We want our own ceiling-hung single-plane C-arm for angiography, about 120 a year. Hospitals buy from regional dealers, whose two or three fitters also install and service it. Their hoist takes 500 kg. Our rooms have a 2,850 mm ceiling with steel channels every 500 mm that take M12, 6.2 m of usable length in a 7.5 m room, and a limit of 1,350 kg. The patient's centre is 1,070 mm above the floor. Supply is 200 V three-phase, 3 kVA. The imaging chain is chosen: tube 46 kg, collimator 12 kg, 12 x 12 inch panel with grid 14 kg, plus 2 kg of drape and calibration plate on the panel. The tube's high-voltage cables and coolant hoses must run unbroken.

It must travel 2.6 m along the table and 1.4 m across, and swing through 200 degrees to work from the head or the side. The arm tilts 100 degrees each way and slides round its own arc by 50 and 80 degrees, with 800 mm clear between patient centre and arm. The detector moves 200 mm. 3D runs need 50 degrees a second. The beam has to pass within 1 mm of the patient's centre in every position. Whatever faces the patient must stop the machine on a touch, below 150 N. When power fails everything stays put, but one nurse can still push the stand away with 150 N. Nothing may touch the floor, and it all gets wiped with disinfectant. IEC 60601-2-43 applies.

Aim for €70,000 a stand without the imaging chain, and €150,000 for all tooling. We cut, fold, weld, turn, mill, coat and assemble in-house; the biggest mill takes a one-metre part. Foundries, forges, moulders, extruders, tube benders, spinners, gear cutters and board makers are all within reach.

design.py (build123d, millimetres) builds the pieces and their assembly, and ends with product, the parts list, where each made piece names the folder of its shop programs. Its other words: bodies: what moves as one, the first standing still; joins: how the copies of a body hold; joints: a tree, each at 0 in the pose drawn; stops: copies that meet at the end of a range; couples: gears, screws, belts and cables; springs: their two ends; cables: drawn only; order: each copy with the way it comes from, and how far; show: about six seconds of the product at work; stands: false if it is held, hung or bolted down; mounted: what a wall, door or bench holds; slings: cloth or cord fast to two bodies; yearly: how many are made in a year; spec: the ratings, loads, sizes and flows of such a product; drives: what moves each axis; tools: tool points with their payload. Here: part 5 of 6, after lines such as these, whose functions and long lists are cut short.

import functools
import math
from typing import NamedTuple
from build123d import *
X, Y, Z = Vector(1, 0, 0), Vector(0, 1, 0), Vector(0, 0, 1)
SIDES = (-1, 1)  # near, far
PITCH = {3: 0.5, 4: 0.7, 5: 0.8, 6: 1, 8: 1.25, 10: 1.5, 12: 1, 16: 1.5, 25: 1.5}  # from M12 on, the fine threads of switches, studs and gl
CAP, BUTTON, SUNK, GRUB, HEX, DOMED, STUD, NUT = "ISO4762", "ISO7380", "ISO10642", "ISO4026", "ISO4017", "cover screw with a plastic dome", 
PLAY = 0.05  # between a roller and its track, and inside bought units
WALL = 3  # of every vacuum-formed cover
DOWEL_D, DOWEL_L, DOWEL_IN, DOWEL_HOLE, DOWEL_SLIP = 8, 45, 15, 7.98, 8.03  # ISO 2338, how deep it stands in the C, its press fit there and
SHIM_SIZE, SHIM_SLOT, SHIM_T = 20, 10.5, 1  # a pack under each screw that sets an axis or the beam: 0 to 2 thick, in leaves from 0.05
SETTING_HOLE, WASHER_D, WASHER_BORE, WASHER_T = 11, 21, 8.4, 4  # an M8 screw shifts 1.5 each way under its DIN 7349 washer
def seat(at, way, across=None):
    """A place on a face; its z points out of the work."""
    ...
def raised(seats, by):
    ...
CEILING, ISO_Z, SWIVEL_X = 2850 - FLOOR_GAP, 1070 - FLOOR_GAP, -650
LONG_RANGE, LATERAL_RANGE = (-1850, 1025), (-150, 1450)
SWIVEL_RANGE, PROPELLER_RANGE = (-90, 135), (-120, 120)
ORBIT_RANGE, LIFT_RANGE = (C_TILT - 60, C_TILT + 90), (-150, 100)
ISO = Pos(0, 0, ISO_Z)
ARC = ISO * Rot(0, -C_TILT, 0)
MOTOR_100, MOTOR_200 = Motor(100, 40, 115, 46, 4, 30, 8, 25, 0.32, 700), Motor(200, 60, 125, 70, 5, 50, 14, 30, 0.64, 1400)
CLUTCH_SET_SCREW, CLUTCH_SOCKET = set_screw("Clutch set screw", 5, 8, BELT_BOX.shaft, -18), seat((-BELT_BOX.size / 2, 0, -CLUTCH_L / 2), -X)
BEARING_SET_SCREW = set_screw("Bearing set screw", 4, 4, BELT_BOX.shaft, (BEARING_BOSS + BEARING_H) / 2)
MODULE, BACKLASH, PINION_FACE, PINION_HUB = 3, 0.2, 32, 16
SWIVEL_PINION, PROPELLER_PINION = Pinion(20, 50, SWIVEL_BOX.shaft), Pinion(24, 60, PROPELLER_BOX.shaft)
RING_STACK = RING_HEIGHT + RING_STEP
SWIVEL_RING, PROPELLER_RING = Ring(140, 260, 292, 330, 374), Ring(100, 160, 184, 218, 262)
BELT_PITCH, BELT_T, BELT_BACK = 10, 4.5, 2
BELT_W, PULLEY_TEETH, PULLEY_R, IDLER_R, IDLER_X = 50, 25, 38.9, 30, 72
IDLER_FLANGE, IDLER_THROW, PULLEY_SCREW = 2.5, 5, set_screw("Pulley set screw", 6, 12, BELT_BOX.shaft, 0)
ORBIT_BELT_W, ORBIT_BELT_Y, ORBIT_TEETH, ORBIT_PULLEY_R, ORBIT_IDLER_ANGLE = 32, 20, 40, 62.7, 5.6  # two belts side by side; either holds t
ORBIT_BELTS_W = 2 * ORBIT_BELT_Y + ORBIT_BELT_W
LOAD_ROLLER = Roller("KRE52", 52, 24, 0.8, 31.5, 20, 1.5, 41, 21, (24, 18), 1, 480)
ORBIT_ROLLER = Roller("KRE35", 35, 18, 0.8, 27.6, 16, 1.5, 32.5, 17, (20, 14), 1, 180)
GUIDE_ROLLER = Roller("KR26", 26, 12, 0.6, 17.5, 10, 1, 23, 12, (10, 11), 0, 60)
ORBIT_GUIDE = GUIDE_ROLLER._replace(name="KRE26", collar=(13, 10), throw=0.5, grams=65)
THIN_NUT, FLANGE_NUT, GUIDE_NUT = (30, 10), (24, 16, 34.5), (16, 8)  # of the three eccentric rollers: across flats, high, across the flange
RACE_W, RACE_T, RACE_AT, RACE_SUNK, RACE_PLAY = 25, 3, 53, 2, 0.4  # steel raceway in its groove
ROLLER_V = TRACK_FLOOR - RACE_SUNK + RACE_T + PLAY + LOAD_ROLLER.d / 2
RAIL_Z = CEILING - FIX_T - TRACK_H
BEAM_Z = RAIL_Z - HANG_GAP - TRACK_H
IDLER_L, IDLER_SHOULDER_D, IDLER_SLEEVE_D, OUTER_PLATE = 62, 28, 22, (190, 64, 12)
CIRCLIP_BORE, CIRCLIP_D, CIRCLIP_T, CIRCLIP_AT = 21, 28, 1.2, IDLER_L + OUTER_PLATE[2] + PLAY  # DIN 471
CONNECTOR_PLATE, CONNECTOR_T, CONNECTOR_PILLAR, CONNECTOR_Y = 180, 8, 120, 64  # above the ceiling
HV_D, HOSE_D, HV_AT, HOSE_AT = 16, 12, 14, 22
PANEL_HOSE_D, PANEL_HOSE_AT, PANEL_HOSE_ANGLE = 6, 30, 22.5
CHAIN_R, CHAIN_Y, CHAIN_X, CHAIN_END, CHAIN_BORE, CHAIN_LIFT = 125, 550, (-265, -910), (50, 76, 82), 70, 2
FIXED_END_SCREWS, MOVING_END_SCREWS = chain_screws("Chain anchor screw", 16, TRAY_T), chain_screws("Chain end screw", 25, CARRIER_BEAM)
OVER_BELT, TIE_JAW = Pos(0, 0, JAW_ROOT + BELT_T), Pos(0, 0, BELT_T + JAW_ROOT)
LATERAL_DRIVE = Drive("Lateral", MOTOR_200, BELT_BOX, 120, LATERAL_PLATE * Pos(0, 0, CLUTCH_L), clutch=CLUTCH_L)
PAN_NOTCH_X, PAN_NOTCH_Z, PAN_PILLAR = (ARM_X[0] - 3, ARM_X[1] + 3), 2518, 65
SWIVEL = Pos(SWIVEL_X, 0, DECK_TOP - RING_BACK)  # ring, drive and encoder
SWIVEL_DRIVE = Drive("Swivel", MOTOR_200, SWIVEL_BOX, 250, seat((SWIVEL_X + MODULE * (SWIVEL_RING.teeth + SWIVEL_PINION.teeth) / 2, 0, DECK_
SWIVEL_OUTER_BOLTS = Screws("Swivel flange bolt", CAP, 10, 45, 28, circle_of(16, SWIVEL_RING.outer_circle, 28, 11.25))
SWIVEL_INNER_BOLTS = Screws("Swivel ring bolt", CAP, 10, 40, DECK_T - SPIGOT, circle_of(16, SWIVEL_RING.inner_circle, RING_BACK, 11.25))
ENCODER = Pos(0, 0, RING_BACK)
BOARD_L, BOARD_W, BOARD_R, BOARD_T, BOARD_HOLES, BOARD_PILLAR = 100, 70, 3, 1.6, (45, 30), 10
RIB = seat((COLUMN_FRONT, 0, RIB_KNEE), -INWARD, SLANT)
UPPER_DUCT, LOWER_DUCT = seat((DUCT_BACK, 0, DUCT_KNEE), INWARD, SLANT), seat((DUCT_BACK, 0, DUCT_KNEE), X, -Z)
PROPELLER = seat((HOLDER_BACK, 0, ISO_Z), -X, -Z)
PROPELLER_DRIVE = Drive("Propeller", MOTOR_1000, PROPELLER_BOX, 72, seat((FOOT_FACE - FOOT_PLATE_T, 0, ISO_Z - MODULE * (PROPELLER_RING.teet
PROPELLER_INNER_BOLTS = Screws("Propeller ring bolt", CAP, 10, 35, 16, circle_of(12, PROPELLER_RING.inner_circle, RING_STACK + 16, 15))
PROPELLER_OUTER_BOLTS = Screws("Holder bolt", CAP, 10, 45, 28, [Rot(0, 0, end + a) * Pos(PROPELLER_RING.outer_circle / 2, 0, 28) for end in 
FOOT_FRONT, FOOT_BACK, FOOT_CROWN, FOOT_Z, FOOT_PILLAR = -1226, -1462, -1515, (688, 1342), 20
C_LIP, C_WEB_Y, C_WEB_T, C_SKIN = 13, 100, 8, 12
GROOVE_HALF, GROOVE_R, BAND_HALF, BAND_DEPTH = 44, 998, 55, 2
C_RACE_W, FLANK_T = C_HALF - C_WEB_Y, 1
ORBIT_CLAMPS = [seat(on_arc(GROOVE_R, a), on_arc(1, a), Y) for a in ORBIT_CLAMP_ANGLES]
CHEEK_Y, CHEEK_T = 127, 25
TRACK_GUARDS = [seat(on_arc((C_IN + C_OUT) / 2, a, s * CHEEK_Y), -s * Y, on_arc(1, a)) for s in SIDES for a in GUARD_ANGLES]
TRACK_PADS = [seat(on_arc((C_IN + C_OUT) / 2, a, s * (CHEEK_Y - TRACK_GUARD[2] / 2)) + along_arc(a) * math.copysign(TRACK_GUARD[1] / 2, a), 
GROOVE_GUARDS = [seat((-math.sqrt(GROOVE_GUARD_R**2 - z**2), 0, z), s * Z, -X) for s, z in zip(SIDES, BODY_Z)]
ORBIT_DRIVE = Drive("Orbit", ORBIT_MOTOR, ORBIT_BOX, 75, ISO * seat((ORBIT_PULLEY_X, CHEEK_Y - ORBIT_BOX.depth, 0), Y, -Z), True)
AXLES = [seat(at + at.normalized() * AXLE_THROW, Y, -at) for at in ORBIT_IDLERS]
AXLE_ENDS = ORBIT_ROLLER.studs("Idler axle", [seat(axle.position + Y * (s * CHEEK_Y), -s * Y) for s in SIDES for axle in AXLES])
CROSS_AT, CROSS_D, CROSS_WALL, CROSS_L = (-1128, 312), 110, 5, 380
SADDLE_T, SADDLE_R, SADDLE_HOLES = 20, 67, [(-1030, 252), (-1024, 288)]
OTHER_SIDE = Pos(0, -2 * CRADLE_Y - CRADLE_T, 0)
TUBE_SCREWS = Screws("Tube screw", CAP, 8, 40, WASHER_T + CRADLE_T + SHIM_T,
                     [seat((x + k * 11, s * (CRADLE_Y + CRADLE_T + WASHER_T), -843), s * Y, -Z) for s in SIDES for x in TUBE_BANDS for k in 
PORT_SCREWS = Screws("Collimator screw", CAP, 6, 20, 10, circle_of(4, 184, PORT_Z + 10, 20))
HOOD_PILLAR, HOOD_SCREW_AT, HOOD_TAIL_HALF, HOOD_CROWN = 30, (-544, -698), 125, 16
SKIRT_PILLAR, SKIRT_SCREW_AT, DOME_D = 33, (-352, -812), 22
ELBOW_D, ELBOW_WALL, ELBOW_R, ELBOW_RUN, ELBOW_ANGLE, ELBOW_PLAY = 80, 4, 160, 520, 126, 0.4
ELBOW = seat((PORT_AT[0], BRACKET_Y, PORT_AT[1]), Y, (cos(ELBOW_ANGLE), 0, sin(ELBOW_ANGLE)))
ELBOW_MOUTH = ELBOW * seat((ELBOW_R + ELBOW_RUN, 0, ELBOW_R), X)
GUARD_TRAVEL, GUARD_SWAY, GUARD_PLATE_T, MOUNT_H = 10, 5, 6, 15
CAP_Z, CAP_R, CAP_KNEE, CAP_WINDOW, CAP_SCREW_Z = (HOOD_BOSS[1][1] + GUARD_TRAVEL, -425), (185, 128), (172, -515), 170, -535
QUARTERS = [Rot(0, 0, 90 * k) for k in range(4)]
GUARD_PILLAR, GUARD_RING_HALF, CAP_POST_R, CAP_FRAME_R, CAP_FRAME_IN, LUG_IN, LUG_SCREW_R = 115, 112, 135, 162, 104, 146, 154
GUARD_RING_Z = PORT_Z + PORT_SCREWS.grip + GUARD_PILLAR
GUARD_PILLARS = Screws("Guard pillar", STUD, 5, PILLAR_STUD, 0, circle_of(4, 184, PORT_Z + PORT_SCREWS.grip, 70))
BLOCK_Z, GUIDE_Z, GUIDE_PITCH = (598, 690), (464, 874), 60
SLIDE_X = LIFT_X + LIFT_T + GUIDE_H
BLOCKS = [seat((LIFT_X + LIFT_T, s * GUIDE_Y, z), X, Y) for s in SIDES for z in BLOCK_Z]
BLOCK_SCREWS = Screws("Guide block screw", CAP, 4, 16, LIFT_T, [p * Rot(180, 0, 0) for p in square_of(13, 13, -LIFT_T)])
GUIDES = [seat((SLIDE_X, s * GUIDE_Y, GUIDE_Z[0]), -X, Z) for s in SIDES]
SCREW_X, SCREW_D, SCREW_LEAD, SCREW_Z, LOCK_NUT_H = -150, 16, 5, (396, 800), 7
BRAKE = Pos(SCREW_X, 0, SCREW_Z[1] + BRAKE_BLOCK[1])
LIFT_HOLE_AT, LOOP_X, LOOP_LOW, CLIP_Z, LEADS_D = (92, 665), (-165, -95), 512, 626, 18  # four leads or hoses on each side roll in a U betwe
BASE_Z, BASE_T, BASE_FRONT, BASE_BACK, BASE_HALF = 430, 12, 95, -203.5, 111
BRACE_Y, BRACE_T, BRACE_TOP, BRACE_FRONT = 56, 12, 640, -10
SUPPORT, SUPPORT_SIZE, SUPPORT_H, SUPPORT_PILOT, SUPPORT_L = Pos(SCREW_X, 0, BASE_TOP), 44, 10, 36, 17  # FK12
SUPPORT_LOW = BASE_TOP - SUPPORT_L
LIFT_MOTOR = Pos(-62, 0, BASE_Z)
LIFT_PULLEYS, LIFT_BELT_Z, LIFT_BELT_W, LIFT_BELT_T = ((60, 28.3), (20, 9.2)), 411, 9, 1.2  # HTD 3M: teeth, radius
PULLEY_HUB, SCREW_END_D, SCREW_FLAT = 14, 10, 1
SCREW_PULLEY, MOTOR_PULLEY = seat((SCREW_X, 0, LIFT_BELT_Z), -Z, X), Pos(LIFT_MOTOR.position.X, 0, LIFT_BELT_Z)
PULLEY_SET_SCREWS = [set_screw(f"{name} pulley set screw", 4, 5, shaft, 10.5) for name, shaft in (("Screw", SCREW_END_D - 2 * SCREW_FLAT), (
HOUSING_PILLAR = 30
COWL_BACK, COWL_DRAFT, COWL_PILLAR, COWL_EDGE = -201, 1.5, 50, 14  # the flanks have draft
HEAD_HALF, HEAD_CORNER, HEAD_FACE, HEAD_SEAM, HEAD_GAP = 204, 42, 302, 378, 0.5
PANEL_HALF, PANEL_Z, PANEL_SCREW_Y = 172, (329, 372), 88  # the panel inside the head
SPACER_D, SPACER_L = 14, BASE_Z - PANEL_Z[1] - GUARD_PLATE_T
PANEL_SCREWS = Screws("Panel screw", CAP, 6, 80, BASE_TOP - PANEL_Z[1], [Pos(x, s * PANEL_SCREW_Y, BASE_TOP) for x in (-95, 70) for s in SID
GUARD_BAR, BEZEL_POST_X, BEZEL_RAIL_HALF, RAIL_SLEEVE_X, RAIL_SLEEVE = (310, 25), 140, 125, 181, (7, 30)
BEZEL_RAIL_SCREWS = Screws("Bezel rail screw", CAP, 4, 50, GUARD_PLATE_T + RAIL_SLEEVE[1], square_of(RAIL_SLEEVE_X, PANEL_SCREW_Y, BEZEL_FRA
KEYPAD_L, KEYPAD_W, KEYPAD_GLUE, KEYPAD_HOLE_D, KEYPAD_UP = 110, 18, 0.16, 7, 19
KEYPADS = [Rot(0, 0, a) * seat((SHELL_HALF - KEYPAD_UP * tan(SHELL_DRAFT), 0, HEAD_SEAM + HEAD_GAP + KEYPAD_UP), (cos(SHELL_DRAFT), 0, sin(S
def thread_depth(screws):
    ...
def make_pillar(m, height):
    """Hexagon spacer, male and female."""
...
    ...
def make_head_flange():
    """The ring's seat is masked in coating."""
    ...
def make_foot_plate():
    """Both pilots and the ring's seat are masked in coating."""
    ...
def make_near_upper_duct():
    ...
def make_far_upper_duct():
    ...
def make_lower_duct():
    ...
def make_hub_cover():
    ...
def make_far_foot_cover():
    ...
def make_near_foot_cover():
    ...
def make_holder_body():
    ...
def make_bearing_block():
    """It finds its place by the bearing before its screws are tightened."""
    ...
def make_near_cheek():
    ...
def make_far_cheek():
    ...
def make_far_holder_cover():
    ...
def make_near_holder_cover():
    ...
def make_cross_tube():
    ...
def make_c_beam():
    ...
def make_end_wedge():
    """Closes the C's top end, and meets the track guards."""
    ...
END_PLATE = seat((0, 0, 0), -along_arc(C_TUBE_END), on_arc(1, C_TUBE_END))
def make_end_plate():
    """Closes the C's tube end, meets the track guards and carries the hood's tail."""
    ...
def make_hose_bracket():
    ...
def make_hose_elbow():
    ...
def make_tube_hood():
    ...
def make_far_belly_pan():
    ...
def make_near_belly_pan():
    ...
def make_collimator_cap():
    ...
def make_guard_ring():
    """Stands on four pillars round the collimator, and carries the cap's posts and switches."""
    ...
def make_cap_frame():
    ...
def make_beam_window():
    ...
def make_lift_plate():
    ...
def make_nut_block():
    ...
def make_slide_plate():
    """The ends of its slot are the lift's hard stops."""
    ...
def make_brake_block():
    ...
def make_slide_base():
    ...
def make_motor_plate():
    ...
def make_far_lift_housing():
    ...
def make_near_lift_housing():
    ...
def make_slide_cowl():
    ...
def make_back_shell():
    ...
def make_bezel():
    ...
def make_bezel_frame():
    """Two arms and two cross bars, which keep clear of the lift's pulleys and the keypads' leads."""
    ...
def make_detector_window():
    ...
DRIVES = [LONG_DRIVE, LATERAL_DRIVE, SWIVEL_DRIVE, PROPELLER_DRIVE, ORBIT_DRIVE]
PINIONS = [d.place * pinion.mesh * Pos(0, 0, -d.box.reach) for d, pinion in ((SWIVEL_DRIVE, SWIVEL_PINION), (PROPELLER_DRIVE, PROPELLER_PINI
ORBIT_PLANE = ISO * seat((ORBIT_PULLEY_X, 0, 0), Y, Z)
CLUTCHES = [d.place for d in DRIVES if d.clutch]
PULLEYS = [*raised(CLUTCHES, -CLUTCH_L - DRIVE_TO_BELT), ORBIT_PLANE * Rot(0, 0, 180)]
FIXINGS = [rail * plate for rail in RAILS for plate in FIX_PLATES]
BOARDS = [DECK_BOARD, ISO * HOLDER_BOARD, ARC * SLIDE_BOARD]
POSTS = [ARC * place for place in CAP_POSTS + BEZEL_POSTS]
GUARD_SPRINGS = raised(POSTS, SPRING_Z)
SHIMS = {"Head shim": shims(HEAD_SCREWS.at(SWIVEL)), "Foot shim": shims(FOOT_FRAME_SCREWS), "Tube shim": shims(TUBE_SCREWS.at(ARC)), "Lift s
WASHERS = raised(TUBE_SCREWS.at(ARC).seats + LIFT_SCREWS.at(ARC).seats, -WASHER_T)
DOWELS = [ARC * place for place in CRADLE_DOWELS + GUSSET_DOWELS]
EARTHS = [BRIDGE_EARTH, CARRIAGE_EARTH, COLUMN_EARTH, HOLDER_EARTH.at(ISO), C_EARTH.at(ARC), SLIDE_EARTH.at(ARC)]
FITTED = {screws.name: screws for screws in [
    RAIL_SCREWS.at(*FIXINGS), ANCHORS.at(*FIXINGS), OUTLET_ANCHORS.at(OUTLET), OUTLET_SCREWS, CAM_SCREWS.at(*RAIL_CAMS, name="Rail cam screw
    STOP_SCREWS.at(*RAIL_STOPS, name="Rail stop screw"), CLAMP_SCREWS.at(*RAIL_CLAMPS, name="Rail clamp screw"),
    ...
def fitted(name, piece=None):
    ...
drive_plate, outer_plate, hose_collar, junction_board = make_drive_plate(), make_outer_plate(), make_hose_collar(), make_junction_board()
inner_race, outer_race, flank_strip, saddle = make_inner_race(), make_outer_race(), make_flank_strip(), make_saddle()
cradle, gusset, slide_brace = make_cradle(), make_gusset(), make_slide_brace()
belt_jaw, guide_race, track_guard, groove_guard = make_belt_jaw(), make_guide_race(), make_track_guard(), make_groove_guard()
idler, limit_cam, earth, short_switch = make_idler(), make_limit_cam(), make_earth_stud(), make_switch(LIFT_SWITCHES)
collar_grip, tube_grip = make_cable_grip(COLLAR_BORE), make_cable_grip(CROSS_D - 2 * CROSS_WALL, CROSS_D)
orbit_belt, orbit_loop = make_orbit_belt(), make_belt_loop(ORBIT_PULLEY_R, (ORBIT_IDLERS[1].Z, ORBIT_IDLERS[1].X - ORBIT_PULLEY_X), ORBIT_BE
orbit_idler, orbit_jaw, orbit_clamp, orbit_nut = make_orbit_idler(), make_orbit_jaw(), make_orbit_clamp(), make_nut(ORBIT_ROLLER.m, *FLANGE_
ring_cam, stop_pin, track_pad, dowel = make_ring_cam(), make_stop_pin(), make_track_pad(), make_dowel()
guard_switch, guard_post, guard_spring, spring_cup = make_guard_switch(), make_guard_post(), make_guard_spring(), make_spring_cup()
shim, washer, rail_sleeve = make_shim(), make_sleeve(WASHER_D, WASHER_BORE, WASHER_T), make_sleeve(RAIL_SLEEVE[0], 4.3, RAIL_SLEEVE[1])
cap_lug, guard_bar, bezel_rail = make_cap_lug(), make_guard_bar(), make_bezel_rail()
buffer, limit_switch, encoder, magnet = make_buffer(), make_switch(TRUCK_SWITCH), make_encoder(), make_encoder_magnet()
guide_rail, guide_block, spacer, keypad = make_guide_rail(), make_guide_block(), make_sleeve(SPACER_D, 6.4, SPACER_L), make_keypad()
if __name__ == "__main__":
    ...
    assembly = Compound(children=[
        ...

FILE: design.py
        LATERAL_DRIVE.place * make_gearbox_output(LATERAL_DRIVE.box),  # Lateral gearbox output-1
        LATERAL_DRIVE.place * LATERAL_DRIVE.motor_seat * make_motor(LATERAL_DRIVE.motor),  # Lateral motor-1
        LATERAL_DRIVE.place * LATERAL_DRIVE.motor_seat * make_motor_shaft(LATERAL_DRIVE.motor),  # Lateral motor shaft-1
        *fitted("Lateral set screw"),  # Lateral set screw
        *fitted("Lateral motor screw"),  # Lateral motor screw
        *fitted("Lateral gearbox screw"),  # Lateral gearbox screw
        *fitted("Arm collar screw"),  # Arm collar screw
        Pos() * make_hose_arm(),  # Hose arm-1
        *fitted("Arm screw"),  # Arm screw
        Pos() * make_chain_carrier(),  # Chain carrier-1
        *fitted("Chain carrier screw"),  # Chain carrier screw
        *fitted("Chain end screw"),  # Chain end screw
        *fitted("Carriage earth stud", earth),  # Carriage earth stud
        *[place * junction_board for place in BOARDS],  # Junction board
        *fitted("Carriage board pillar", make_pillar(3, BOARD_PILLAR)),  # Carriage board pillar
        *fitted("Carriage board screw"),  # Carriage board screw
        Pos() * make_near_carriage_cover(),  # Near carriage cover-1
        Pos() * make_far_carriage_cover(),  # Far carriage cover-1
        *fitted("Carriage pillar", make_pillar(5, PAN_PILLAR)),  # Carriage pillar
        *fitted("Carriage cover screw"),  # Carriage cover screw
        SWIVEL_DRIVE.place * make_gearbox(SWIVEL_DRIVE),  # Swivel gearbox-1
        SWIVEL_DRIVE.place * make_gearbox_input(SWIVEL_DRIVE),  # Swivel gearbox input-1
        SWIVEL_DRIVE.place * SWIVEL_PINION.mesh * make_gearbox_output(SWIVEL_DRIVE.box),  # Swivel gearbox output-1
        SWIVEL_DRIVE.place * SWIVEL_DRIVE.motor_seat * make_motor(SWIVEL_DRIVE.motor),  # Swivel motor-1
        SWIVEL_DRIVE.place * SWIVEL_DRIVE.motor_seat * make_motor_shaft(SWIVEL_DRIVE.motor),  # Swivel motor shaft-1
        *fitted("Swivel set screw"),  # Swivel set screw
        *fitted("Swivel motor screw"),  # Swivel motor screw
        *fitted("Swivel gearbox screw"),  # Swivel gearbox screw
        PINIONS[0] * make_pinion(),  # Pinion-1
        *fitted("Pinion set screw"),  # Pinion set screw
        SWIVEL * make_ring_inner(SWIVEL_RING, SWIVEL_INNER_BOLTS),  # Swivel inner ring-1
        SWIVEL * make_ring_outer(SWIVEL_RING, SWIVEL_OUTER_BOLTS),  # Swivel outer ring-1
        *fitted("Swivel ring bolt"),  # Swivel ring bolt
        *fitted("Swivel flange bolt"),  # Swivel flange bolt
        SWIVEL * ENCODER * encoder,  # Swivel encoder-1
        *fitted("Swivel encoder screw"),  # Swivel encoder screw
        *fitted("Swivel magnet", magnet),  # Swivel magnet
        *fitted("Swivel switch", short_switch),  # Swivel switch
        *fitted("Swivel cam", ring_cam),  # Swivel cam
        *fitted("Deck stop pin", stop_pin),  # Deck stop pin
        *fitted("Flange stop pin", stop_pin),  # Flange stop pin

        SWIVEL * make_head_flange(),  # Head flange-1
        *[place * shim for place in SHIMS["Head shim"]],  # Head shim
        *fitted("Head screw"),  # Head screw
        SWIVEL * make_head_plate(),  # Head plate-1
        Pos() * make_near_column_side(),  # Near column side-1
        Pos() * make_far_column_side(),  # Far column side-1
        Pos() * make_column_front(),  # Column front-1
        Pos() * make_column_back(),  # Column back-1
        RIB * make_column_rib(),  # Column rib-1
        Pos() * make_foot_frame(),  # Foot frame-1
        *[place * shim for place in SHIMS["Foot shim"]],  # Foot shim
        *fitted("Foot frame screw"),  # Foot frame screw
        Pos() * make_foot_plate(),  # Foot plate-1
        *fitted("Column earth stud", earth),  # Column earth stud
        Pos() * make_hub_cover(),  # Hub cover-1
        *fitted("Hub screw"),  # Hub screw
        *fitted("Release button", make_release_button()),  # Release button
        UPPER_DUCT * make_near_upper_duct(),  # Near upper duct-1
        UPPER_DUCT * make_far_upper_duct(),  # Far upper duct-1
        LOWER_DUCT * make_lower_duct(),  # Lower duct-1
        *fitted("Upper duct screw"),  # Upper duct screw
        *fitted("Lower duct screw"),  # Lower duct screw
        *fitted("Upper collar screw"),  # Upper collar screw
        *fitted("Lower collar screw"),  # Lower collar screw
        Pos() * make_near_foot_cover(),  # Near foot cover-1
        Pos() * make_far_foot_cover(),  # Far foot cover-1
        *fitted("Foot pillar", make_pillar(5, FOOT_PILLAR)),  # Foot pillar
        *fitted("Foot cover screw"),  # Foot cover screw
        PROPELLER_DRIVE.place * make_gearbox(PROPELLER_DRIVE),  # Propeller gearbox-1
        PROPELLER_DRIVE.place * make_gearbox_input(PROPELLER_DRIVE),  # Propeller gearbox input-1
        PROPELLER_DRIVE.place * PROPELLER_PINION.mesh * make_gearbox_output(PROPELLER_DRIVE.box),  # Propeller gearbox output-1
        PROPELLER_DRIVE.place * PROPELLER_DRIVE.motor_seat * make_motor(PROPELLER_DRIVE.motor),  # Propeller motor-1
        PROPELLER_DRIVE.place * PROPELLER_DRIVE.motor_seat * make_motor_shaft(PROPELLER_DRIVE.motor),  # Propeller motor shaft-1
        *fitted("Propeller set screw"),  # Propeller set screw
        *fitted("Propeller motor screw"),  # Propeller motor screw
        *fitted("Propeller gearbox screw"),  # Propeller gearbox screw
        PINIONS[1] * make_propeller_pinion(),  # Propeller pinion-1
        *fitted("Propeller pinion set screw"),  # Propeller pinion set screw
        PROPELLER * make_ring_inner(PROPELLER_RING, PROPELLER_INNER_BOLTS),  # Propeller inner ring-1
        PROPELLER * make_ring_outer(PROPELLER_RING, PROPELLER_OUTER_BOLTS),  # Propeller outer ring-1
        *fitted("Propeller ring bolt"),  # Propeller ring bolt
        *fitted("Holder bolt"),  # Holder bolt
        PROPELLER * ENCODER * encoder,  # Propeller encoder-1
        *fitted("Propeller encoder screw"),  # Propeller encoder screw
        *fitted("Propeller magnet", magnet),  # Propeller magnet
        *fitted("Propeller switch", short_switch),  # Propeller switch
        *fitted("Propeller cam", ring_cam),  # Propeller cam
        *fitted("Foot stop pin", stop_pin),  # Foot stop pin
        *fitted("Holder stop pin", stop_pin),  # Holder stop pin

        ISO * make_holder_body(),  # Holder body-1
        ISO * make_near_cheek(),  # Near cheek-1
        ISO * make_far_cheek(),  # Far cheek-1
        *fitted("Cheek bolt"),  # Cheek bolt
        *fitted("Orbit roller", make_roller(ORBIT_ROLLER)),  # Orbit roller
        *fitted("Orbit roller nut", orbit_nut),  # Orbit roller nut
        *[ISO * place * track_guard for place in TRACK_GUARDS],  # Track guard
        *fitted("Track guard screw"),  # Track guard screw
        *[ISO * place * track_pad for place in TRACK_PADS],  # Track pad
        *[ISO * place * groove_guard for place in GROOVE_GUARDS],  # Groove guard
        *fitted("Groove guard screw"),  # Groove guard screw
        *fitted("Orbit guide roller", make_roller(ORBIT_GUIDE)),  # Orbit guide roller
        *fitted("Orbit guide roller nut", make_nut(ORBIT_GUIDE.m, *GUIDE_NUT)),  # Orbit guide roller nut
        ISO * AXLES[0] * orbit_idler,  # Orbit idler-1
        ISO * AXLES[1] * orbit_idler,  # Orbit tension roller-1
        *fitted("Idler axle nut", orbit_nut),  # Idler axle nut
        *[ORBIT_PLANE * Pos(0, 0, s * ORBIT_BELT_Y) * orbit_loop for s in SIDES],  # Orbit belt loop
        PULLEYS[2] * make_pulley(ORBIT_TEETH, ORBIT_PULLEY_R, ORBIT_BELTS_W + 6),  # Orbit pulley-1
        ISO * make_bearing_block(),  # Bearing block-1
        *fitted("Bearing block screw"),  # Bearing block screw
        ORBIT_DRIVE.place * make_gearbox(ORBIT_DRIVE),  # Orbit gearbox-1
        ORBIT_DRIVE.place * make_gearbox_input(ORBIT_DRIVE),  # Orbit gearbox input-1
        ORBIT_DRIVE.place * make_gearbox_output(ORBIT_DRIVE.box),  # Orbit gearbox output-1
        ORBIT_DRIVE.place * ORBIT_DRIVE.motor_seat * make_motor(ORBIT_DRIVE.motor),  # Orbit motor-1
        ORBIT_DRIVE.place * ORBIT_DRIVE.motor_seat * make_motor_shaft(ORBIT_DRIVE.motor),  # Orbit motor shaft-1
        *fitted("Orbit set screw"),  # Orbit set screw
        *fitted("Orbit motor screw"),  # Orbit motor screw
        *fitted("Orbit gearbox screw"),  # Orbit gearbox screw
        *fitted("Holder board pillar", make_pillar(3, BOARD_PILLAR)),  # Holder board pillar
        *fitted("Holder board screw"),  # Holder board screw
        *fitted("Holder earth stud", earth),  # Holder earth stud
        *[ISO * Pos(0, y, 0) * saddle for y in (-CHEEK_Y, CHEEK_Y - SADDLE_T)],  # Saddle
        *fitted("Saddle screw"),  # Saddle screw
        ISO * Pos(CROSS_AT[0], 0, CROSS_AT[1]) * make_cross_tube(),  # Cross tube-1
        *[ISO * seat((CROSS_AT[0], s * CROSS_L / 2, CROSS_AT[1]), s * Y) * tube_grip for s in SIDES],  # Tube grip
        *fitted("Saddle set screw"),  # Saddle set screw
        ISO * make_near_holder_cover(),  # Near holder cover-1
        ISO * make_far_holder_cover(),  # Far holder cover-1
        *fitted("Holder cover screw"),  # Holder cover screw

        ARC * make_c_beam(),  # C beam-1
        *fitted("C earth stud", earth),  # C earth stud
        *[ARC * Pos(0, s * (C_WEB_Y + C_RACE_W / 2), 0) * inner_race for s in SIDES],  # Inner race
        *[ARC * Pos(0, s * (C_WEB_Y + C_RACE_W / 2), 0) * outer_race for s in SIDES],  # Outer race
        *[ARC * Pos(0, s * (GROOVE_HALF + RACE_T / 2), 0) * guide_race for s in SIDES],  # Guide race
        *[ARC * Pos(0, y, 0) * flank_strip for y in (-C_WEB_Y - FLANK_T, C_WEB_Y)],  # Flank strip
        *[ARC * Pos(0, s * ORBIT_BELT_Y, 0) * orbit_belt for s in SIDES],  # Orbit belt
        *[ARC * place * orbit_jaw for place in ORBIT_CLAMPS],  # Orbit jaw
        *[ARC * place * OVER_BELT * orbit_clamp for place in ORBIT_CLAMPS],  # Orbit clamp
        *fitted("Orbit clamp screw"),  # Orbit clamp screw
        ARC * make_end_wedge(),  # End wedge-1
        *fitted("Wedge screw"),  # Wedge screw
        ARC * END_PLATE * make_end_plate(),  # End plate-1
        *fitted("End plate screw"),  # End plate screw
        *[ARC * place * cradle for place in (OTHER_SIDE, Pos())],  # Cradle
        *fitted("Cradle bolt"),  # Cradle bolt
        *[place * dowel for place in DOWELS],  # Dowel
        ARC * make_x_ray_tube(),  # X-ray tube-1
        *fitted("Tube screw"),  # Tube screw
        *[place * shim for place in SHIMS["Tube shim"]],  # Tube shim
        *[place * washer for place in WASHERS],  # Setting washer
        ARC * make_collimator(),  # Collimator-1
        *fitted("Collimator screw"),  # Collimator screw
        ARC * make_tube_hood(),  # Tube hood-1
        ARC * make_near_belly_pan(),  # Near belly pan-1
        ARC * make_far_belly_pan(),  # Far belly pan-1
        *fitted("Hood pillar", make_pillar(5, HOOD_PILLAR)),  # Hood pillar
        *fitted("Hood screw"),  # Hood screw
        *fitted("Skirt pillar", make_pillar(5, SKIRT_PILLAR)),  # Skirt pillar
        *fitted("Skirt screw"),  # Skirt screw
        *fitted("Tail screw"),  # Tail screw
        ARC * make_hose_bracket(),  # Hose bracket-1
        ARC * ELBOW * make_hose_elbow(),  # Hose elbow-1
        ARC * ELBOW_MOUTH * make_cable_grip(ELBOW_D - 2 * ELBOW_WALL, ELBOW_D),  # Elbow grip-1
        *fitted("Hose bracket screw"),  # Hose bracket screw
        ARC * make_collimator_cap(),  # Collimator cap-1
        ARC * Pos(0, 0, CAP_Z[1] - WALL) * make_beam_window(),  # Beam window-1
        *fitted("Cap screw"),  # Cap screw
        *fitted("Guard pillar", make_pillar(5, GUARD_PILLAR)),  # Guard pillar
        ARC * make_guard_ring(),  # Guard ring-1
        *fitted("Guard ring screw"),  # Guard ring screw
        *fitted("Cap switch", guard_switch),  # Cap switch
        *[place * guard_post for place in POSTS],  # Guard post
        *[place * guard_spring for place in GUARD_SPRINGS],  # Guard spring
        *[place * spring_cup for place in POSTS],  # Spring cup
        *fitted("Cap post screw"),  # Cap post screw
        ARC * make_cap_frame(),  # Cap frame-1
        *[ARC * turn * cap_lug for turn in QUARTERS],  # Cap lug
        *fitted("Cap lug screw"),  # Cap lug screw
        *[ARC * place * gusset for place in (OTHER_SIDE, Pos())],  # Gusset
        *fitted("Gusset bolt"),  # Gusset bolt
        ARC * make_lift_plate(),  # Lift plate-1
        *fitted("Lift plate screw"),  # Lift plate screw
        *[place * shim for place in SHIMS["Lift shim"]],  # Lift shim
        *[ARC * place * guide_block for place in BLOCKS],  # Guide block
        *fitted("Guide block screw"),  # Guide block screw
        ARC * make_nut_block(),  # Nut block-1
        *fitted("Nut block screw"),  # Nut block screw
        ARC * make_ball_nut(),  # Ball nut-1
        *fitted("Ball nut screw"),  # Ball nut screw
        *fitted("Lift switch", short_switch),  # Lift switch
        *fitted("Lift gland", make_gland()),  # Lift gland
        ARC * make_blind_case(),  # Blind case-1
        ARC * make_blind(),  # Blind-1
        ARC * make_blind_bar(),  # Blind bar-1
        *fitted("Blind case screw"),  # Blind case screw
        *fitted("Blind bar screw"),  # Blind bar screw
        ARC * make_near_lift_housing(),  # Near lift housing-1
        ARC * make_far_lift_housing(),  # Far lift housing-1
        *fitted("Housing pillar", make_pillar(5, HOUSING_PILLAR)),  # Housing pillar
        *fitted("Housing screw"),  # Housing screw

        ARC * make_slide_plate(),  # Slide plate-1
        *[ARC * place * guide_rail for place in GUIDES],  # Guide rail
        *fitted("Guide rail screw"),  # Guide rail screw
        *[ARC * Pos(0, y, 0) * slide_brace for y in (-2 * BRACE_Y - BRACE_T, 0)],  # Slide brace
        *fitted("Brace screw"),  # Brace screw
        *fitted("Cable clip", make_cable_clip()),  # Cable clip
        ARC * make_slide_base(),  # Slide base-1
        *fitted("Base screw"),  # Base screw
        *fitted("Slide earth stud", earth),  # Slide earth stud
        *fitted("Slide board pillar", make_pillar(3, BOARD_PILLAR)),  # Slide board pillar
        *fitted("Slide board screw"),  # Slide board screw
        ARC * Pos(SCREW_X, 0, 0) * make_ball_screw(),  # Ball screw-1
        ARC * Pos(SCREW_X, 0, SUPPORT_LOW - PLAY) * make_lock_nut(),  # Lock nut-1
        ARC * SUPPORT * make_screw_support(),  # Screw support-1
        *fitted("Support screw"),  # Support screw
        ARC * make_brake_block(),  # Brake block-1
        *fitted("Brake block screw"),  # Brake block screw
        ARC * BRAKE * make_screw_brake(),  # Screw brake-1
        ARC * BRAKE * make_screw_brake_hub(),  # Screw brake hub-1
        *fitted("Screw brake screw"),  # Screw brake screw
        ARC * LIFT_MOTOR * make_motor_plate(),  # Motor plate-1
        *fitted("Motor plate screw"),  # Motor plate screw
        ARC * LIFT_MOTOR * make_motor(MOTOR_100),  # Lift motor-1
        ARC * LIFT_MOTOR * make_motor_shaft(MOTOR_100),  # Lift motor shaft-1
        *fitted("Lift motor screw"),  # Lift motor screw
        ARC * SCREW_PULLEY * make_lift_pulley(0, SCREW_END_D),  # Screw pulley-1
        ARC * MOTOR_PULLEY * make_lift_pulley(1, MOTOR_100.shaft),  # Motor pulley-1
        *fitted("Screw pulley set screw"),  # Screw pulley set screw
        *fitted("Motor pulley set screw"),  # Motor pulley set screw
        ARC * Pos(0, 0, LIFT_BELT_Z) * make_lift_belt(),  # Lift belt-1
        ARC * make_slide_cowl(),  # Slide cowl-1
        *fitted("Cowl pillar", make_pillar(5, COWL_PILLAR)),  # Cowl pillar
        *fitted("Cowl screw"),  # Cowl screw
        ARC * make_back_shell(),  # Back shell-1
        *fitted("Back shell screw"),  # Back shell screw
        *[ARC * place * keypad for place in raised(KEYPADS, KEYPAD_GLUE)],  # Keypad
        *[ARC * place * spacer for place in raised(PANEL_SCREWS.seats, -BASE_T - SPACER_L)],  # Panel spacer
        ARC * make_flat_panel(),  # Flat panel-1
        *fitted("Panel screw"),  # Panel screw

        *[ARC * Pos(0, y, 0) * guard_bar for y in (-2 * PANEL_SCREW_Y, 0)],  # Guard bar
        *fitted("Bezel switch", guard_switch),  # Bezel switch
        *fitted("Bezel post screw"),  # Bezel post screw
        ARC * make_bezel_frame(),  # Bezel frame-1
        *[ARC * place * rail_sleeve for place in raised(BEZEL_RAIL_SCREWS.seats, -BEZEL_RAIL_SCREWS.grip)],  # Rail sleeve
        *[ARC * turn * bezel_rail for turn in QUARTERS[::2]],  # Bezel rail
        *fitted("Bezel rail screw"),  # Bezel rail screw
        ARC * make_grid(),  # Grid-1
        ARC * make_bezel(),  # Bezel-1
        ARC * Pos(0, 0, HEAD_FACE + WALL) * make_detector_window(),  # Detector window-1
        *fitted("Bezel screw"),  # Bezel screw
    ])


# ================================================================ Product

WHITE, TINT, GREY, SLEEVE_GREY = "#e3e5e3 paint", "#c3dadb paint", "#9a9da0 paint", "#a9abb6 paint"
PLATE, PROFILE, STEEL, SHEET, COVER = "aluminium 6061-T6", "aluminium 6063-T6", "mild steel S235", "aluminium 5052-H32", "ABS V0"

MADE = {
    (PROFILE, "aluminium"): ["Rail", "End wedge"],
    (PROFILE, WHITE): ["Near beam", "Far beam", "Cable tray", "Cross tube"],
    (PROFILE, TINT): ["C beam"],
    (PROFILE, SLEEVE_GREY): ["Hose elbow"],
    (PLATE, SLEEVE_GREY): ["Hose bracket"],
    (PLATE, "aluminium"): ["Near cheek", "Far cheek", "End plate", "Cradle", "Nut block", "Belt jaw", "Orbit jaw", "Track guard", "Bearing block",
                           "Chain carrier", "Connector plate", "Brake block", "Guard ring", "Guard bar", "Cap frame", "Bezel frame", "Cap lug", "Bezel rail", "Spring cup"],
    (PLATE, WHITE): ["Saddle", "Hose collar", "Hose arm", "Hose boom"],
    ("aluminium A356", WHITE): ["Holder body"],
    (SHEET, WHITE): ["Near upper duct", "Far upper duct", "Lower duct", "Outlet plate"],
    (STEEL, "zinc steel"): ["Fixing plate", "Bridge truck", "Carriage truck", "Stop block", "Belt clamp", "Orbit clamp", "Belt anchor", "Drive plate", "Outer plate", "Roller block", "Limit cam",
                            "Gusset", "Lift plate", "Slide plate", "Slide brace", "Slide base", "Motor plate"],  # the lift is steel, to balance the tube
    (STEEL, WHITE): ["End tie", "Carriage deck", "Head flange", "Head plate", "Near column side", "Far column side", "Column front", "Column back", "Column rib", "Foot frame", "Foot plate"],
    ("stainless spring steel 301", "stainless steel"): ["Rail race", "Beam race", "Rail strip", "Beam strip", "Inner race", "Outer race", "Guide race"],
    ("stainless steel 304", "stainless steel"): ["Flank strip"],
    ("stainless steel 303", "stainless steel"): ["Guard post"],
    ("spring steel", "zinc steel"): ["Guard spring"],
    ("alloy steel 42CrMo4", "blackened steel"): ["Pinion", "Propeller pinion"],
    ("acetal (POM)", "light grey plastic"): ["Groove guard"],
    (COVER, WHITE): ["Near carriage cover", "Far carriage cover", "Hub cover", "Near foot cover", "Far foot cover", "Near holder cover", "Far holder cover"],
    (COVER, "#d5dfde paint"): ["Tube hood", "Near belly pan", "Far belly pan", "Near lift housing", "Far lift housing", "Slide cowl", "Back shell"],
    (COVER, TINT): ["Collimator cap", "Bezel"],
    ("PC", "black plastic"): ["Beam window", "Detector window"],
    ("FR4", "green plastic"): ["Junction board"],
}


def xyz(vector):
    return [round(v, 4) for v in vector]


def way_of(place):
    return Plane(place).z_dir


def female(*groups):
    """The tapped holes that these screws go into, in a bought piece's coordinates."""
    return [{"male": False, "d": s.m, "pitch": s.pitch, "from": xyz(top.position), "to": xyz((top * Pos(0, 0, -s.length if s.kind == GRUB else -thread_depth(s))).position)}
            for s in groups for top in raised(s.seats, -s.grip)]


def bought(name, grams, finish="steel", material="steel", threads=()):
    return {"bought": name, "grams": grams, "finish": finish, "material": material, "threads": list(threads)}


def studded(group, name, grams, *look, threads=(), plain=0):
    s = FITTED[group]
    stud = {"male": True, "d": s.m, "pitch": s.pitch, "from": [0, 0, -plain], "to": [0, 0, -s.length]}
    return {group: bought(name, grams, *look, threads=[stud, *threads])}


def roller(group, kind):
    name = f"stud track roller {kind.name}, sealed" + ", with eccentric collar" * bool(kind.throw)
    return studded(group, name, kind.grams, plain=kind.stud - kind.thread)


def nut(group, name, grams, height):
    s = FITTED[group]
    return {group: bought(f"{name} M{s.m} x {s.pitch}", grams, "zinc steel", threads=[{"male": False, "d": s.m, "pitch": s.pitch, "from": [0, 0, 0], "to": [0, 0, height]}])}


def pillar(group, height):
    m = FITTED[group].m
    top = {"male": False, "d": m, "pitch": PITCH[m], "from": [0, 0, height], "to": [0, 0, height - 2 * m]}
    return studded(group, f"hexagon spacer M{m} x {height}, male-female", round(0.016 * m * m * height), "zinc steel", threads=[top])


def motor_pieces(name, motor):
    unit = f"AC servomotor {motor.watts} W 200 V 3000 rpm, {motor.frame} mm flange, with thermal protector, 24 V holding brake {motor.brake} N m and absolute encoder"
    return {f"{name} motor": bought(unit, 0.75 * motor.grams, "black paint", "aluminium"), f"{name} motor shaft": bought(unit, 0.25 * motor.grams)}


def drive_pieces(d):
    unit = f"right-angle {'hypoid' if d.box.offset else 'bevel'} planetary gearbox {d.ratio}:1, size {d.box.size}, keyed shaft {d.box.shaft}"
    return {**motor_pieces(d.name, d.motor),
            f"{d.name} gearbox": bought(unit, 0.81 * d.box.grams, "#3d5a80 paint", "steel", female(d.motor_screws, *[d.box_screws] * d.back_mounted)),
            f"{d.name} gearbox input": bought(unit, 0.01 * d.box.grams, threads=female(d.set_screw)), f"{d.name} gearbox output": bought(unit, 0.18 * d.box.grams)}


def belt_pieces(name, width, teeth, metres, count=1):
    unit = f"toothed-belt rack set T10: {count} x open steel-cord belt {width} wide, with a {teeth}-tooth keyed pulley"
    return {f"{name} belt": bought(unit, round(4.6 * width * metres), "#2b2d2e rubber", "TPU"), f"{name} belt loop": bought(unit, round(0.06 * width * teeth), "#2b2d2e rubber", "TPU"),
            f"{name} pulley": bought(unit, round(0.022 * count * width * teeth**2), "aluminium", "aluminium", female(PULLEY_SCREW))}


def ring_pieces(name, kind, ring, bolts, kilos):
    unit = f"sealed {kind} slewing bearing, bore {ring.bore}, outer gear module {MODULE} x {ring.teeth}"
    return {f"{name} inner ring": bought(unit, 1000 * kilos[0], threads=female(bolts)), f"{name} outer ring": bought(unit, 1000 * kilos[1])}


SCREW_FINISH = {"Hood screw": "blackened steel", "Cap screw": "blackened steel",
                **{name: WHITE for name in ("Housing screw", "Cowl screw", "Bezel screw", "Upper duct screw", "Lower duct screw", "Holder cover screw", "Foot cover screw")}}
GUIDE_UNIT, BALL_SCREW_UNIT = "profile rail guide size 15, 410 long, with two blocks", "ball screw 16 x 5 with flanged nut"
BEARING_UNIT, BRAKE_UNIT = "two-bolt flange ball bearing unit UFL004, bore 20", "spring-applied brake 1 N m, 24 V, with bearing and multi-turn absolute encoder"
CLUTCH_UNIT = "spring-engaged tooth clutch 120 N m, released by 24 V 30 W, in a size 84 flange housing with keyed hub and shaft 20"
GUARD_UNIT, BLIND_UNIT = "seating switch M8, two contacts 24 V that open within 0.3 of lift", "roller blind way cover 224 wide, 300 stroke, with spring roller and hem bar"
AXLE_THREADS = [{"male": True, "d": AXLE_ENDS.m, "pitch": AXLE_ENDS.pitch, "from": [0, 0, s * (CHEEK_Y + ORBIT_ROLLER.collar[1] + 1)], "to": [0, 0, s * (CHEEK_Y + AXLE_ENDS.length)]} for s in SIDES]

PIECES = {
    **{name: {"folder": name.lower().replace(" ", "_"), "material": material, "finish": finish} for (material, finish), names in MADE.items() for name in names},
    **{s.name: {"bought": f"{s.kind} M{s.m}x{s.length}", **({"finish": SCREW_FINISH[s.name]} if s.name in SCREW_FINISH else {})} for s in FITTED.values() if s.kind not in (STUD, DOMED, NUT)},
    **{k: v for name in ("Skirt screw", "Tail screw") for k, v in studded(name, f"{DOMED}, M5 x 12", 5, WHITE).items()},
    **roller("Bridge roller", LOAD_ROLLER), **roller("Carriage roller", LOAD_ROLLER), **roller("Orbit roller", ORBIT_ROLLER),
    **roller("Bridge guide roller", GUIDE_ROLLER), **roller("Bridge back roller", GUIDE_ROLLER), **roller("Carriage guide roller", GUIDE_ROLLER), **roller("Orbit guide roller", ORBIT_GUIDE),
    **nut("Bridge roller nut", "thin hexagon nut", 36, THIN_NUT[1]), **nut("Carriage roller nut", "thin hexagon nut", 36, THIN_NUT[1]),
    **nut("Orbit roller nut", "hexagon flange nut", 46, FLANGE_NUT[1]), **nut("Idler axle nut", "hexagon flange nut", 46, FLANGE_NUT[1]), **nut("Orbit guide roller nut", "hexagon nut", 10, GUIDE_NUT[1]),
    **{k: v for earth in EARTHS for k, v in studded(earth.name, "earth stud M5 with toothed washer and nut", 8, "zinc steel").items()},
    **dict.fromkeys(("Long idler", "Lateral idler"), bought("flanged belt tension roller 60 x 52 on ball bearings, with long eccentric sleeve for M10", 700)),
    "Idler circlip": {**bought(f"circlip DIN 471 {IDLER_SLEEVE_D} x {CIRCLIP_T}", 2, "blackened steel", "spring steel"), "flexible": True},
    "Clutch": bought(CLUTCH_UNIT, 1700, "blackened steel"), "Clutch shaft": bought(CLUTCH_UNIT, 800, threads=female(CLUTCH_SET_SCREW)),
    **dict.fromkeys(SHIMS, bought(f"pack of slotted stainless shims {SHIM_SIZE} x {SHIM_SIZE}, slot {SHIM_SLOT}", 2, "stainless steel", "stainless steel 304")),
    "Setting washer": bought(f"heavy washer DIN 7349 {WASHER_BORE} x {WASHER_D} x {WASHER_T}", 9, "zinc steel"),
    **{k: v for axis in ("Long", "Lateral") for k, v in studded(f"{axis} limit switch", "inductive proximity switch M12, 24 V PNP", 45).items()},
    **{k: v for track in ("Rail", "Beam") for k, v in studded(f"{track} buffer", "rubber buffer 30 x 30 with M8 stud", 40, "black rubber", "rubber").items()},
    **dict.fromkeys(("Swivel encoder", "Propeller encoder"), bought("magnetic absolute angle encoder, 16 bit SSI, 24 V, flanged, with M12 plug", 130, "aluminium", "aluminium")),
    **{k: v for axis in ("Swivel", "Propeller") for k, v in (studded(f"{axis} magnet", "encoder magnet on an M10 hexagon screw", 80) | studded(f"{axis} cam", "steel hexagon screw M16 x 1.5 x 40 with thin lock nut", 110, "zinc steel")).items()},
    **{k: v for axis in ("Swivel", "Propeller", "Lift") for k, v in studded(f"{axis} switch", "inductive proximity switch M12, 24 V PNP, short", 30).items()},
    **{k: v for link in ("Holder", "Foot", "Flange", "Deck") for k, v in studded(f"{link} stop pin", "stop pin 30 x 35 with polyurethane sleeve and M16 x 1.5 stud", 170).items()},
    **{k: v for guard in ("Cap", "Bezel") for k, v in studded(f"{guard} switch", GUARD_UNIT, 9).items()},
    **studded("Lift gland", "cable gland M25 x 1.5 with split four-hole insert", 60, "chrome", "brass"), **studded("Cable clip", f"rubber-lined cable clip {LEADS_D} on an M5 post", 16, "zinc steel"),
    **pillar("Connector pillar", CONNECTOR_PILLAR), **pillar("Guard pillar", GUARD_PILLAR),
    **studded("Release button", "push button M16, 24 V, stainless", 45, "chrome"),
    **pillar("Carriage pillar", PAN_PILLAR), **pillar("Foot pillar", FOOT_PILLAR), **pillar("Hood pillar", HOOD_PILLAR), **pillar("Skirt pillar", SKIRT_PILLAR),
    **pillar("Housing pillar", HOUSING_PILLAR), **pillar("Cowl pillar", COWL_PILLAR),
    **pillar("Carriage board pillar", BOARD_PILLAR), **pillar("Holder board pillar", BOARD_PILLAR), **pillar("Slide board pillar", BOARD_PILLAR),
    **{k: v for d in DRIVES for k, v in drive_pieces(d).items()}, **motor_pieces("Lift", MOTOR_100),
    **belt_pieces("Long", BELT_W, PULLEY_TEETH, 3.6), **belt_pieces("Lateral", BELT_W, PULLEY_TEETH, 2.8), **belt_pieces("Orbit", ORBIT_BELT_W, ORBIT_TEETH, 3.2, 2),
    **ring_pieces("Swivel", "four-point", SWIVEL_RING, SWIVEL_INNER_BOLTS, (10, 15)), **ring_pieces("Propeller", "crossed-roller", PROPELLER_RING, PROPELLER_INNER_BOLTS, (5, 9)),
    **dict.fromkeys(("Orbit idler", "Orbit tension roller"),
                    bought("flanged twin-belt tension roller 60 x 74 on ball bearings, eccentric axle 28 x 254 with M16 ends", 2400, "steel", "alloy steel 42CrMo4", AXLE_THREADS)),
    "Flange bearing": bought(BEARING_UNIT, 130), "Flange bearing ring": bought(BEARING_UNIT, 60, threads=female(BEARING_SET_SCREW)),
    "Track pad": bought("self-adhesive polyurethane buffer pad 80 x 20 x 6", 11, "black rubber", "rubber"),
    "Dowel": {"bought": f"ISO2338 {DOWEL_D}x{DOWEL_L}"},
    "Chain end": bought(f"end link of an energy chain, bend radius {CHAIN_R}, with strain-relief comb", 150, "black plastic", "PA6-GF30", female(FIXED_END_SCREWS)),
    "Collar grip": bought("split cable clamp ring 84 x 66, expanding", 45, "black rubber", "rubber"),
    "Tube grip": bought("split cable clamp ring 100 x 66, expanding, with lip", 95, "grey rubber", "rubber"),
    "Elbow grip": bought("split cable clamp ring 72 x 66, expanding, with lip", 20, "grey rubber", "rubber"),
    "Connector": bought("heavy-duty modular connector size 24B, bulkhead housing, 400 V 40 A power and shielded signal modules", 420, GREY, "aluminium"),
    "Line clamp": bought(f"split cable clamp block for two {HV_D}, two {HOSE_D} and two {PANEL_HOSE_D} mm lines", 150, "black plastic", "PA6"),
    "X-ray tube": bought("rotating-anode X-ray tube assembly 125 kV, water cooled", 46000, "#d8d2c0 paint", "aluminium", female(TUBE_SCREWS, PORT_SCREWS)),
    "Collimator": bought("motorised X-ray collimator with four filters, 24 V", 12000, GREY, "aluminium", female(GUARD_PILLARS)),
    "Flat panel": bought("dynamic flat-panel X-ray detector 12 x 12 inch, 24 V 96 W, water cooled", 12500, GREY, "aluminium", female(PANEL_SCREWS)),
    "Grid": bought("anti-scatter grid, ratio 10, 44 lines/cm, in a frame with two spring detents and a pull tab", 1300, "#55585a paint", "stainless spring steel 301"),
    "Keypad": bought(f"self-adhesive membrane keypad {KEYPAD_L} x {KEYPAD_W}, with three-wire IO-Link lead, 24 V", 4, "#b4bab9 plastic", "PET"),
    "Panel spacer": bought(f"spacer sleeve 14 x 6.4 x {SPACER_L}", 17, "aluminium", "aluminium"), "Rail sleeve": bought(f"spacer sleeve {RAIL_SLEEVE[0]} x 4.3 x {RAIL_SLEEVE[1]}", 6, "zinc steel"),
    "Guide rail": bought(GUIDE_UNIT, 590), "Guide block": bought(GUIDE_UNIT, 180, threads=female(BLOCK_SCREWS)),
    "Ball screw": bought(BALL_SCREW_UNIT, 560, threads=[{"male": True, "d": 12, "pitch": 1, "from": [0, 0, SUPPORT_LOW - LOCK_NUT_H - 0.4], "to": [0, 0, SUPPORT_LOW + 2]}]),
    "Ball nut": bought(BALL_SCREW_UNIT, 190), "Screw support": bought("FK12 fixed support with paired angular-contact bearings", 260, "blackened steel"),
    "Lock nut": bought("lock nut M12 x 1", 10, threads=[{"male": False, "d": 12, "pitch": 1, "from": [0, 0, 0], "to": [0, 0, -LOCK_NUT_H]}]),
    "Screw pulley": bought("timing pulley HTD 3M, 60 teeth, with hub", 85, "aluminium", "aluminium", female(PULLEY_SET_SCREWS[0])),
    "Motor pulley": bought("timing pulley HTD 3M, 20 teeth, with keyed hub and flanges", 10, "aluminium", "aluminium", female(PULLEY_SET_SCREWS[1])),
    "Lift belt": bought("timing belt HTD 300-3M-9", 7, "black rubber", "rubber"),
    "Screw brake": bought(BRAKE_UNIT, 290, "blackened steel"), "Screw brake hub": bought(BRAKE_UNIT, 50),
    "Blind case": bought(BLIND_UNIT, 190, "aluminium", "aluminium"), "Blind": bought(BLIND_UNIT, 35, "#d5dfde fabric", "polyester fabric"), "Blind bar": bought(BLIND_UNIT, 15, "aluminium", "aluminium"),
}

COUNTS = {**{name: len(s.seats) for name, s in FITTED.items()}, "Fixing plate": len(FIXINGS), "Keypad": 3, "Dowel": len(DOWELS),
          **{name: len(seats) for name, seats in SHIMS.items()}, "Setting washer": len(WASHERS),
          **dict.fromkeys(("Guide block", "Panel spacer", "Track guard", "Track pad", "Orbit jaw", "Orbit clamp", "Cap lug", "Rail sleeve"), 4),
          **dict.fromkeys(("Rail", "Rail race", "Rail strip", "Beam race", "Beam strip", "Bridge truck", "Carriage truck", "Roller block", "End tie", "Belt anchor", "Long idler", "Lateral idler",
                           "Connector", "Saddle", "Tube grip", "Groove guard", "Inner race", "Outer race", "Guide race", "Flank strip", "Orbit belt", "Orbit belt loop",
                           "Cradle", "Gusset", "Guide rail", "Slide brace", "Guard bar", "Bezel rail"), 2)}


def each(text):
    """Copies by name, parted by commas: a name without a number stands for all copies of that piece."""
    names = [name.strip() for name in text.split(",")]
    return [copy for name in names for copy in ([name] if name[-1].isdigit() else [f"{name}-{k + 1}" for k in range(COUNTS.get(name, 1))])]


def numbered(name, first, last):
    return ", ".join(f"{name}-{k}" for k in range(first, last + 1))


def bearing_case(k):
    return f"Flange bearing-{k}, {numbered('Flange bearing screw', 2 * k - 1, 2 * k)}"


def guard_seats(first):
    return ", ".join(numbered(name, first, first + 3) for name in ("Guard post", "Guard spring", "Spring cup"))


def drive_case(name):
    return f"{name} motor, {name} motor screw, {name} gearbox, {name} gearbox screw"


BODIES = {
    "ceiling": each("Rail"),
    "bridge": each(f"""Near beam, Far beam, Beam race, Bridge truck, Bridge roller, Bridge roller nut, Bridge guide roller, Bridge bolt, Long limit switch, Stop block-5, Stop block-6,
        Stop block-7, Stop block-8, Beam stop screw, Beam buffer, End tie, Tie screw, Cable tray, Tray screw, Hose collar-2, Collar grip-2, Boom collar screw, Lateral belt,
        Limit cam-3, Limit cam-4, Beam cam screw, Hose boom, Boom screw, Clutch-1, Idler circlip-1, Idler circlip-2,
        Belt anchor, Belt anchor screw, Belt jaw-3, Belt jaw-4, Belt clamp-3, Belt clamp-4, Tie clamp screw, Bridge earth stud,
        Beam strip, Roller block, Roller block screw, Bridge back roller, Tray floor screw, Chain end-1, Chain anchor screw,
        Drive plate-1, Outer plate-1, Long drive screw, Long idler, Long idler bolt, Long belt loop, {bearing_case(1)}, {drive_case("Long")}"""),
    "carriage": each(f"""Carriage deck, Carriage truck, Carriage roller, Carriage roller nut, Carriage guide roller, Carriage bolt, Lateral limit switch, Drive plate-2, Lateral drive screw,
        Lateral idler, Lateral belt loop, Hose collar-3, Collar grip-3, Arm collar screw, Junction board-1, Carriage board pillar, Carriage board screw, Carriage earth stud,
        Near carriage cover, Far carriage cover, Carriage pillar, Carriage cover screw, Swivel switch, Deck stop pin, Clutch-2, Idler circlip-3, Idler circlip-4,
        Hose arm, Arm screw, Chain carrier, Chain carrier screw, Chain end-2, Chain end screw, Outer plate-2, Lateral idler bolt, {bearing_case(2)},
        Swivel inner ring, Swivel ring bolt, Swivel encoder, Swivel encoder screw, {drive_case("Lateral")}, {drive_case("Swivel")}"""),
    "column": each(f"""Head flange, Near column side, Far column side, Column front, Column back, Column rib, Foot plate, Swivel outer ring, Swivel flange bolt,
        Head plate, Head shim, Head screw, Flange stop pin, Foot frame, Foot shim, Foot frame screw,
        Swivel magnet, Swivel cam, Column earth stud, Collar grip-4, Collar grip-5, Propeller encoder screw, Propeller switch, Foot stop pin,
        Hub cover, Hub screw, Release button, Near upper duct, Far upper duct, Lower duct, Upper duct screw, Lower duct screw, Hose collar-4, Hose collar-5, Upper collar screw,
        Lower collar screw, Near foot cover, Far foot cover, Foot pillar, Foot cover screw, Propeller inner ring, Propeller ring bolt, Propeller encoder, {drive_case("Propeller")}"""),
    "holder": each(f"""Holder body, Near cheek, Far cheek, Cheek bolt, Propeller outer ring, Holder bolt, Propeller magnet, Orbit roller, Orbit roller nut, Orbit guide roller, Orbit guide roller nut,
        Track guard, Track guard screw, Groove guard, Groove guard screw, Holder earth stud, Orbit idler, Orbit tension roller,
        Track pad, Propeller cam, Holder stop pin, Bearing block, Bearing block screw, {bearing_case(3)},
        Idler axle nut, Orbit belt loop, Junction board-2, Holder board pillar, Holder board screw, Saddle, Saddle screw, Cross tube, Tube grip, Saddle set screw, Near holder cover,
        Far holder cover, Holder cover screw, {drive_case("Orbit")}"""),
    "C": each(f"""C beam, Inner race, Outer race, Guide race, Flank strip, Orbit belt, Orbit jaw, Orbit clamp, Orbit clamp screw, Dowel, Blind case, Blind, Blind case screw,
        C earth stud, Hose bracket, Hose bracket screw, Hose elbow, Elbow grip, Tube shim, Lift shim, Setting washer, Lift gland, End wedge, Wedge screw, End plate, End plate screw,
        Cradle, Cradle bolt, X-ray tube, Tube screw, Collimator, Collimator screw, Tube hood, Near belly pan, Far belly pan, Hood pillar, Hood screw, Skirt pillar, Skirt screw, Tail screw,
        Guard pillar, Guard ring, Guard ring screw, Cap switch, Cap post screw, {guard_seats(1)}, Gusset, Gusset bolt, Lift plate, Lift plate screw, Guide block, Guide block screw, Nut block,
        Nut block screw, Ball nut, Ball nut screw, Lift switch, Near lift housing, Far lift housing, Housing pillar, Housing screw"""),
    "cap": each("Collimator cap, Beam window, Cap screw, Cap lug, Cap lug screw, Cap frame"),
    "detector": each(f"""Slide plate, Guide rail, Guide rail screw, Slide brace, Brace screw, Slide base, Base screw, Screw support, Support screw, Lift motor, Lift motor screw,
        Lift belt, Slide cowl, Cowl pillar, Cowl screw, Cable clip, Back shell, Back shell screw, Keypad, Panel spacer, Flat panel, Panel screw, Grid, Motor plate, Motor plate screw,
        Brake block, Brake block screw, Screw brake, Screw brake screw, Blind bar, Blind bar screw, Guard bar, Bezel switch, Bezel post screw, {guard_seats(5)},
        Slide earth stud, Junction board-3, Slide board pillar, Slide board screw"""),
    "bezel": each("Bezel, Detector window, Bezel screw, Bezel rail, Bezel rail screw, Rail sleeve, Bezel frame"),
    **{f"{d.name.lower()} rotor": each(f"{d.name} motor shaft, {d.name} gearbox input, {d.name} set screw") for d in DRIVES},
    **{f"{name.lower()} output": each(f"{name} gearbox output, {name} pulley, Pulley set screw-{k + 1}, Flange bearing ring-{k + 1}, Bearing set screw-{k + 1}"
                                       + f", Clutch shaft-{k + 1}, Clutch set screw-{k + 1}" * (k < len(CLUTCHES)))
       for k, name in enumerate(("Long", "Lateral", "Orbit"))},
    "swivel output": each("Swivel gearbox output, Pinion, Pinion set screw"),
    "propeller output": each("Propeller gearbox output, Propeller pinion, Propeller pinion set screw"),
    "lift screw": each("Ball screw, Lock nut, Screw pulley, Screw pulley set screw, Screw brake hub"),
    "lift rotor": each("Lift motor shaft, Motor pulley, Motor pulley set screw"),
}

BEAM_WAY, LIFT_SIDE = way_of(ARC), Plane(ARC).x_dir  # toward the detector; away from the C's back
CARRIER = dict(zip((d.name for d in DRIVES), ("bridge", "carriage", "carriage", "column", "holder")))


def hinge(name, on, moves, place, **more):
    return {"name": name, "type": "hinge", "on": on, "moves": moves, "at": xyz(place.position), "axis": xyz(way_of(place)), **more}


def slide(name, on, moves, at, axis, travel):
    return {"name": name, "type": "slide", "on": on, "moves": moves, "at": xyz(at), "axis": xyz(axis), "range": list(travel)}


# Every axis ends where its encoder tells the controller; all have stops, and all but the orbit limit switches as well.
JOINTS = [
    slide("longitudinal", "ceiling", "bridge", (0, 0, RAIL_Z + ROLLER_V), Y, LONG_RANGE),
    slide("lateral", "bridge", "carriage", (SWIVEL_X, 0, BEAM_Z + ROLLER_V), X, LATERAL_RANGE),
    hinge("swivel", "carriage", "column", SWIVEL * Pos(0, 0, RING_STACK / 2), range=list(SWIVEL_RANGE)),
    hinge("propeller", "column", "holder", PROPELLER * Pos(0, 0, RING_STACK / 2), range=list(PROPELLER_RANGE)),
    hinge("orbit", "holder", "C", seat(ISO.position, Y), range=list(ORBIT_RANGE)),
    slide("lift", "C", "detector", (ARC * Pos(SLIDE_X, 0, sum(BLOCK_Z) / 2)).position, BEAM_WAY, LIFT_RANGE),
    *[hinge(f"{d.name.lower()} {part}", CARRIER[d.name], f"{d.name.lower()} {part}", place)
      for d in DRIVES for part, place in (("output", d.place), ("rotor", d.place * d.motor_seat))],
    hinge("lift screw", "detector", "lift screw", ARC * SUPPORT),
    hinge("lift rotor", "detector", "lift rotor", ARC * LIFT_MOTOR),
    # Of the guards' floating only the stroke along the beam is a joint
    slide("cap guard", "C", "cap", (ARC * Pos(0, 0, GUARD_RING_Z)).position, -BEAM_WAY, (0, GUARD_TRAVEL)),
    slide("bezel guard", "detector", "bezel", (ARC * Pos(0, 0, PANEL_Z[1])).position, BEAM_WAY, (0, GUARD_TRAVEL)),
]

BELT_TURN = 360 / (PULLEY_TEETH * BELT_PITCH)  # degrees of the pulley to a millimetre
ORBIT_RATIO = 2 * math.pi * (GROOVE_R + BELT_T - 1) / (ORBIT_TEETH * BELT_PITCH)
SWIVEL_RATIO, PROPELLER_RATIO = SWIVEL_RING.teeth / SWIVEL_PINION.teeth, PROPELLER_RING.teeth / PROPELLER_PINION.teeth

COUPLES = [
    {"follows": "long output", "drive": "longitudinal", "ratio": BELT_TURN, "between": each("Long pulley, Long belt"), "unit": True},
    {"follows": "lateral output", "drive": "lateral", "ratio": -BELT_TURN, "between": each("Lateral pulley, Lateral belt"), "unit": True},
    {"follows": "swivel output", "drive": "swivel", "ratio": -SWIVEL_RATIO, "between": each("Pinion-1, Swivel outer ring")},
    {"follows": "propeller output", "drive": "propeller", "ratio": -PROPELLER_RATIO, "between": each("Propeller pinion, Propeller outer ring")},
    {"follows": "orbit output", "drive": "orbit", "ratio": ORBIT_RATIO, "between": each("Orbit pulley, Orbit belt-1"), "unit": True},
    *[{"follows": f"{d.name.lower()} rotor", "drive": f"{d.name.lower()} output", "ratio": d.ratio,
       "between": each(f"{d.name} gearbox input, {d.name} gearbox output"), "unit": True} for d in DRIVES],
    {"follows": "lift screw", "drive": "lift", "ratio": 360 / SCREW_LEAD, "between": each("Ball screw, Ball nut"), "unit": True},
    {"follows": "lift rotor", "drive": "lift screw", "between": each("Motor pulley, Screw pulley"), "belt": "Lift belt-1"},
]
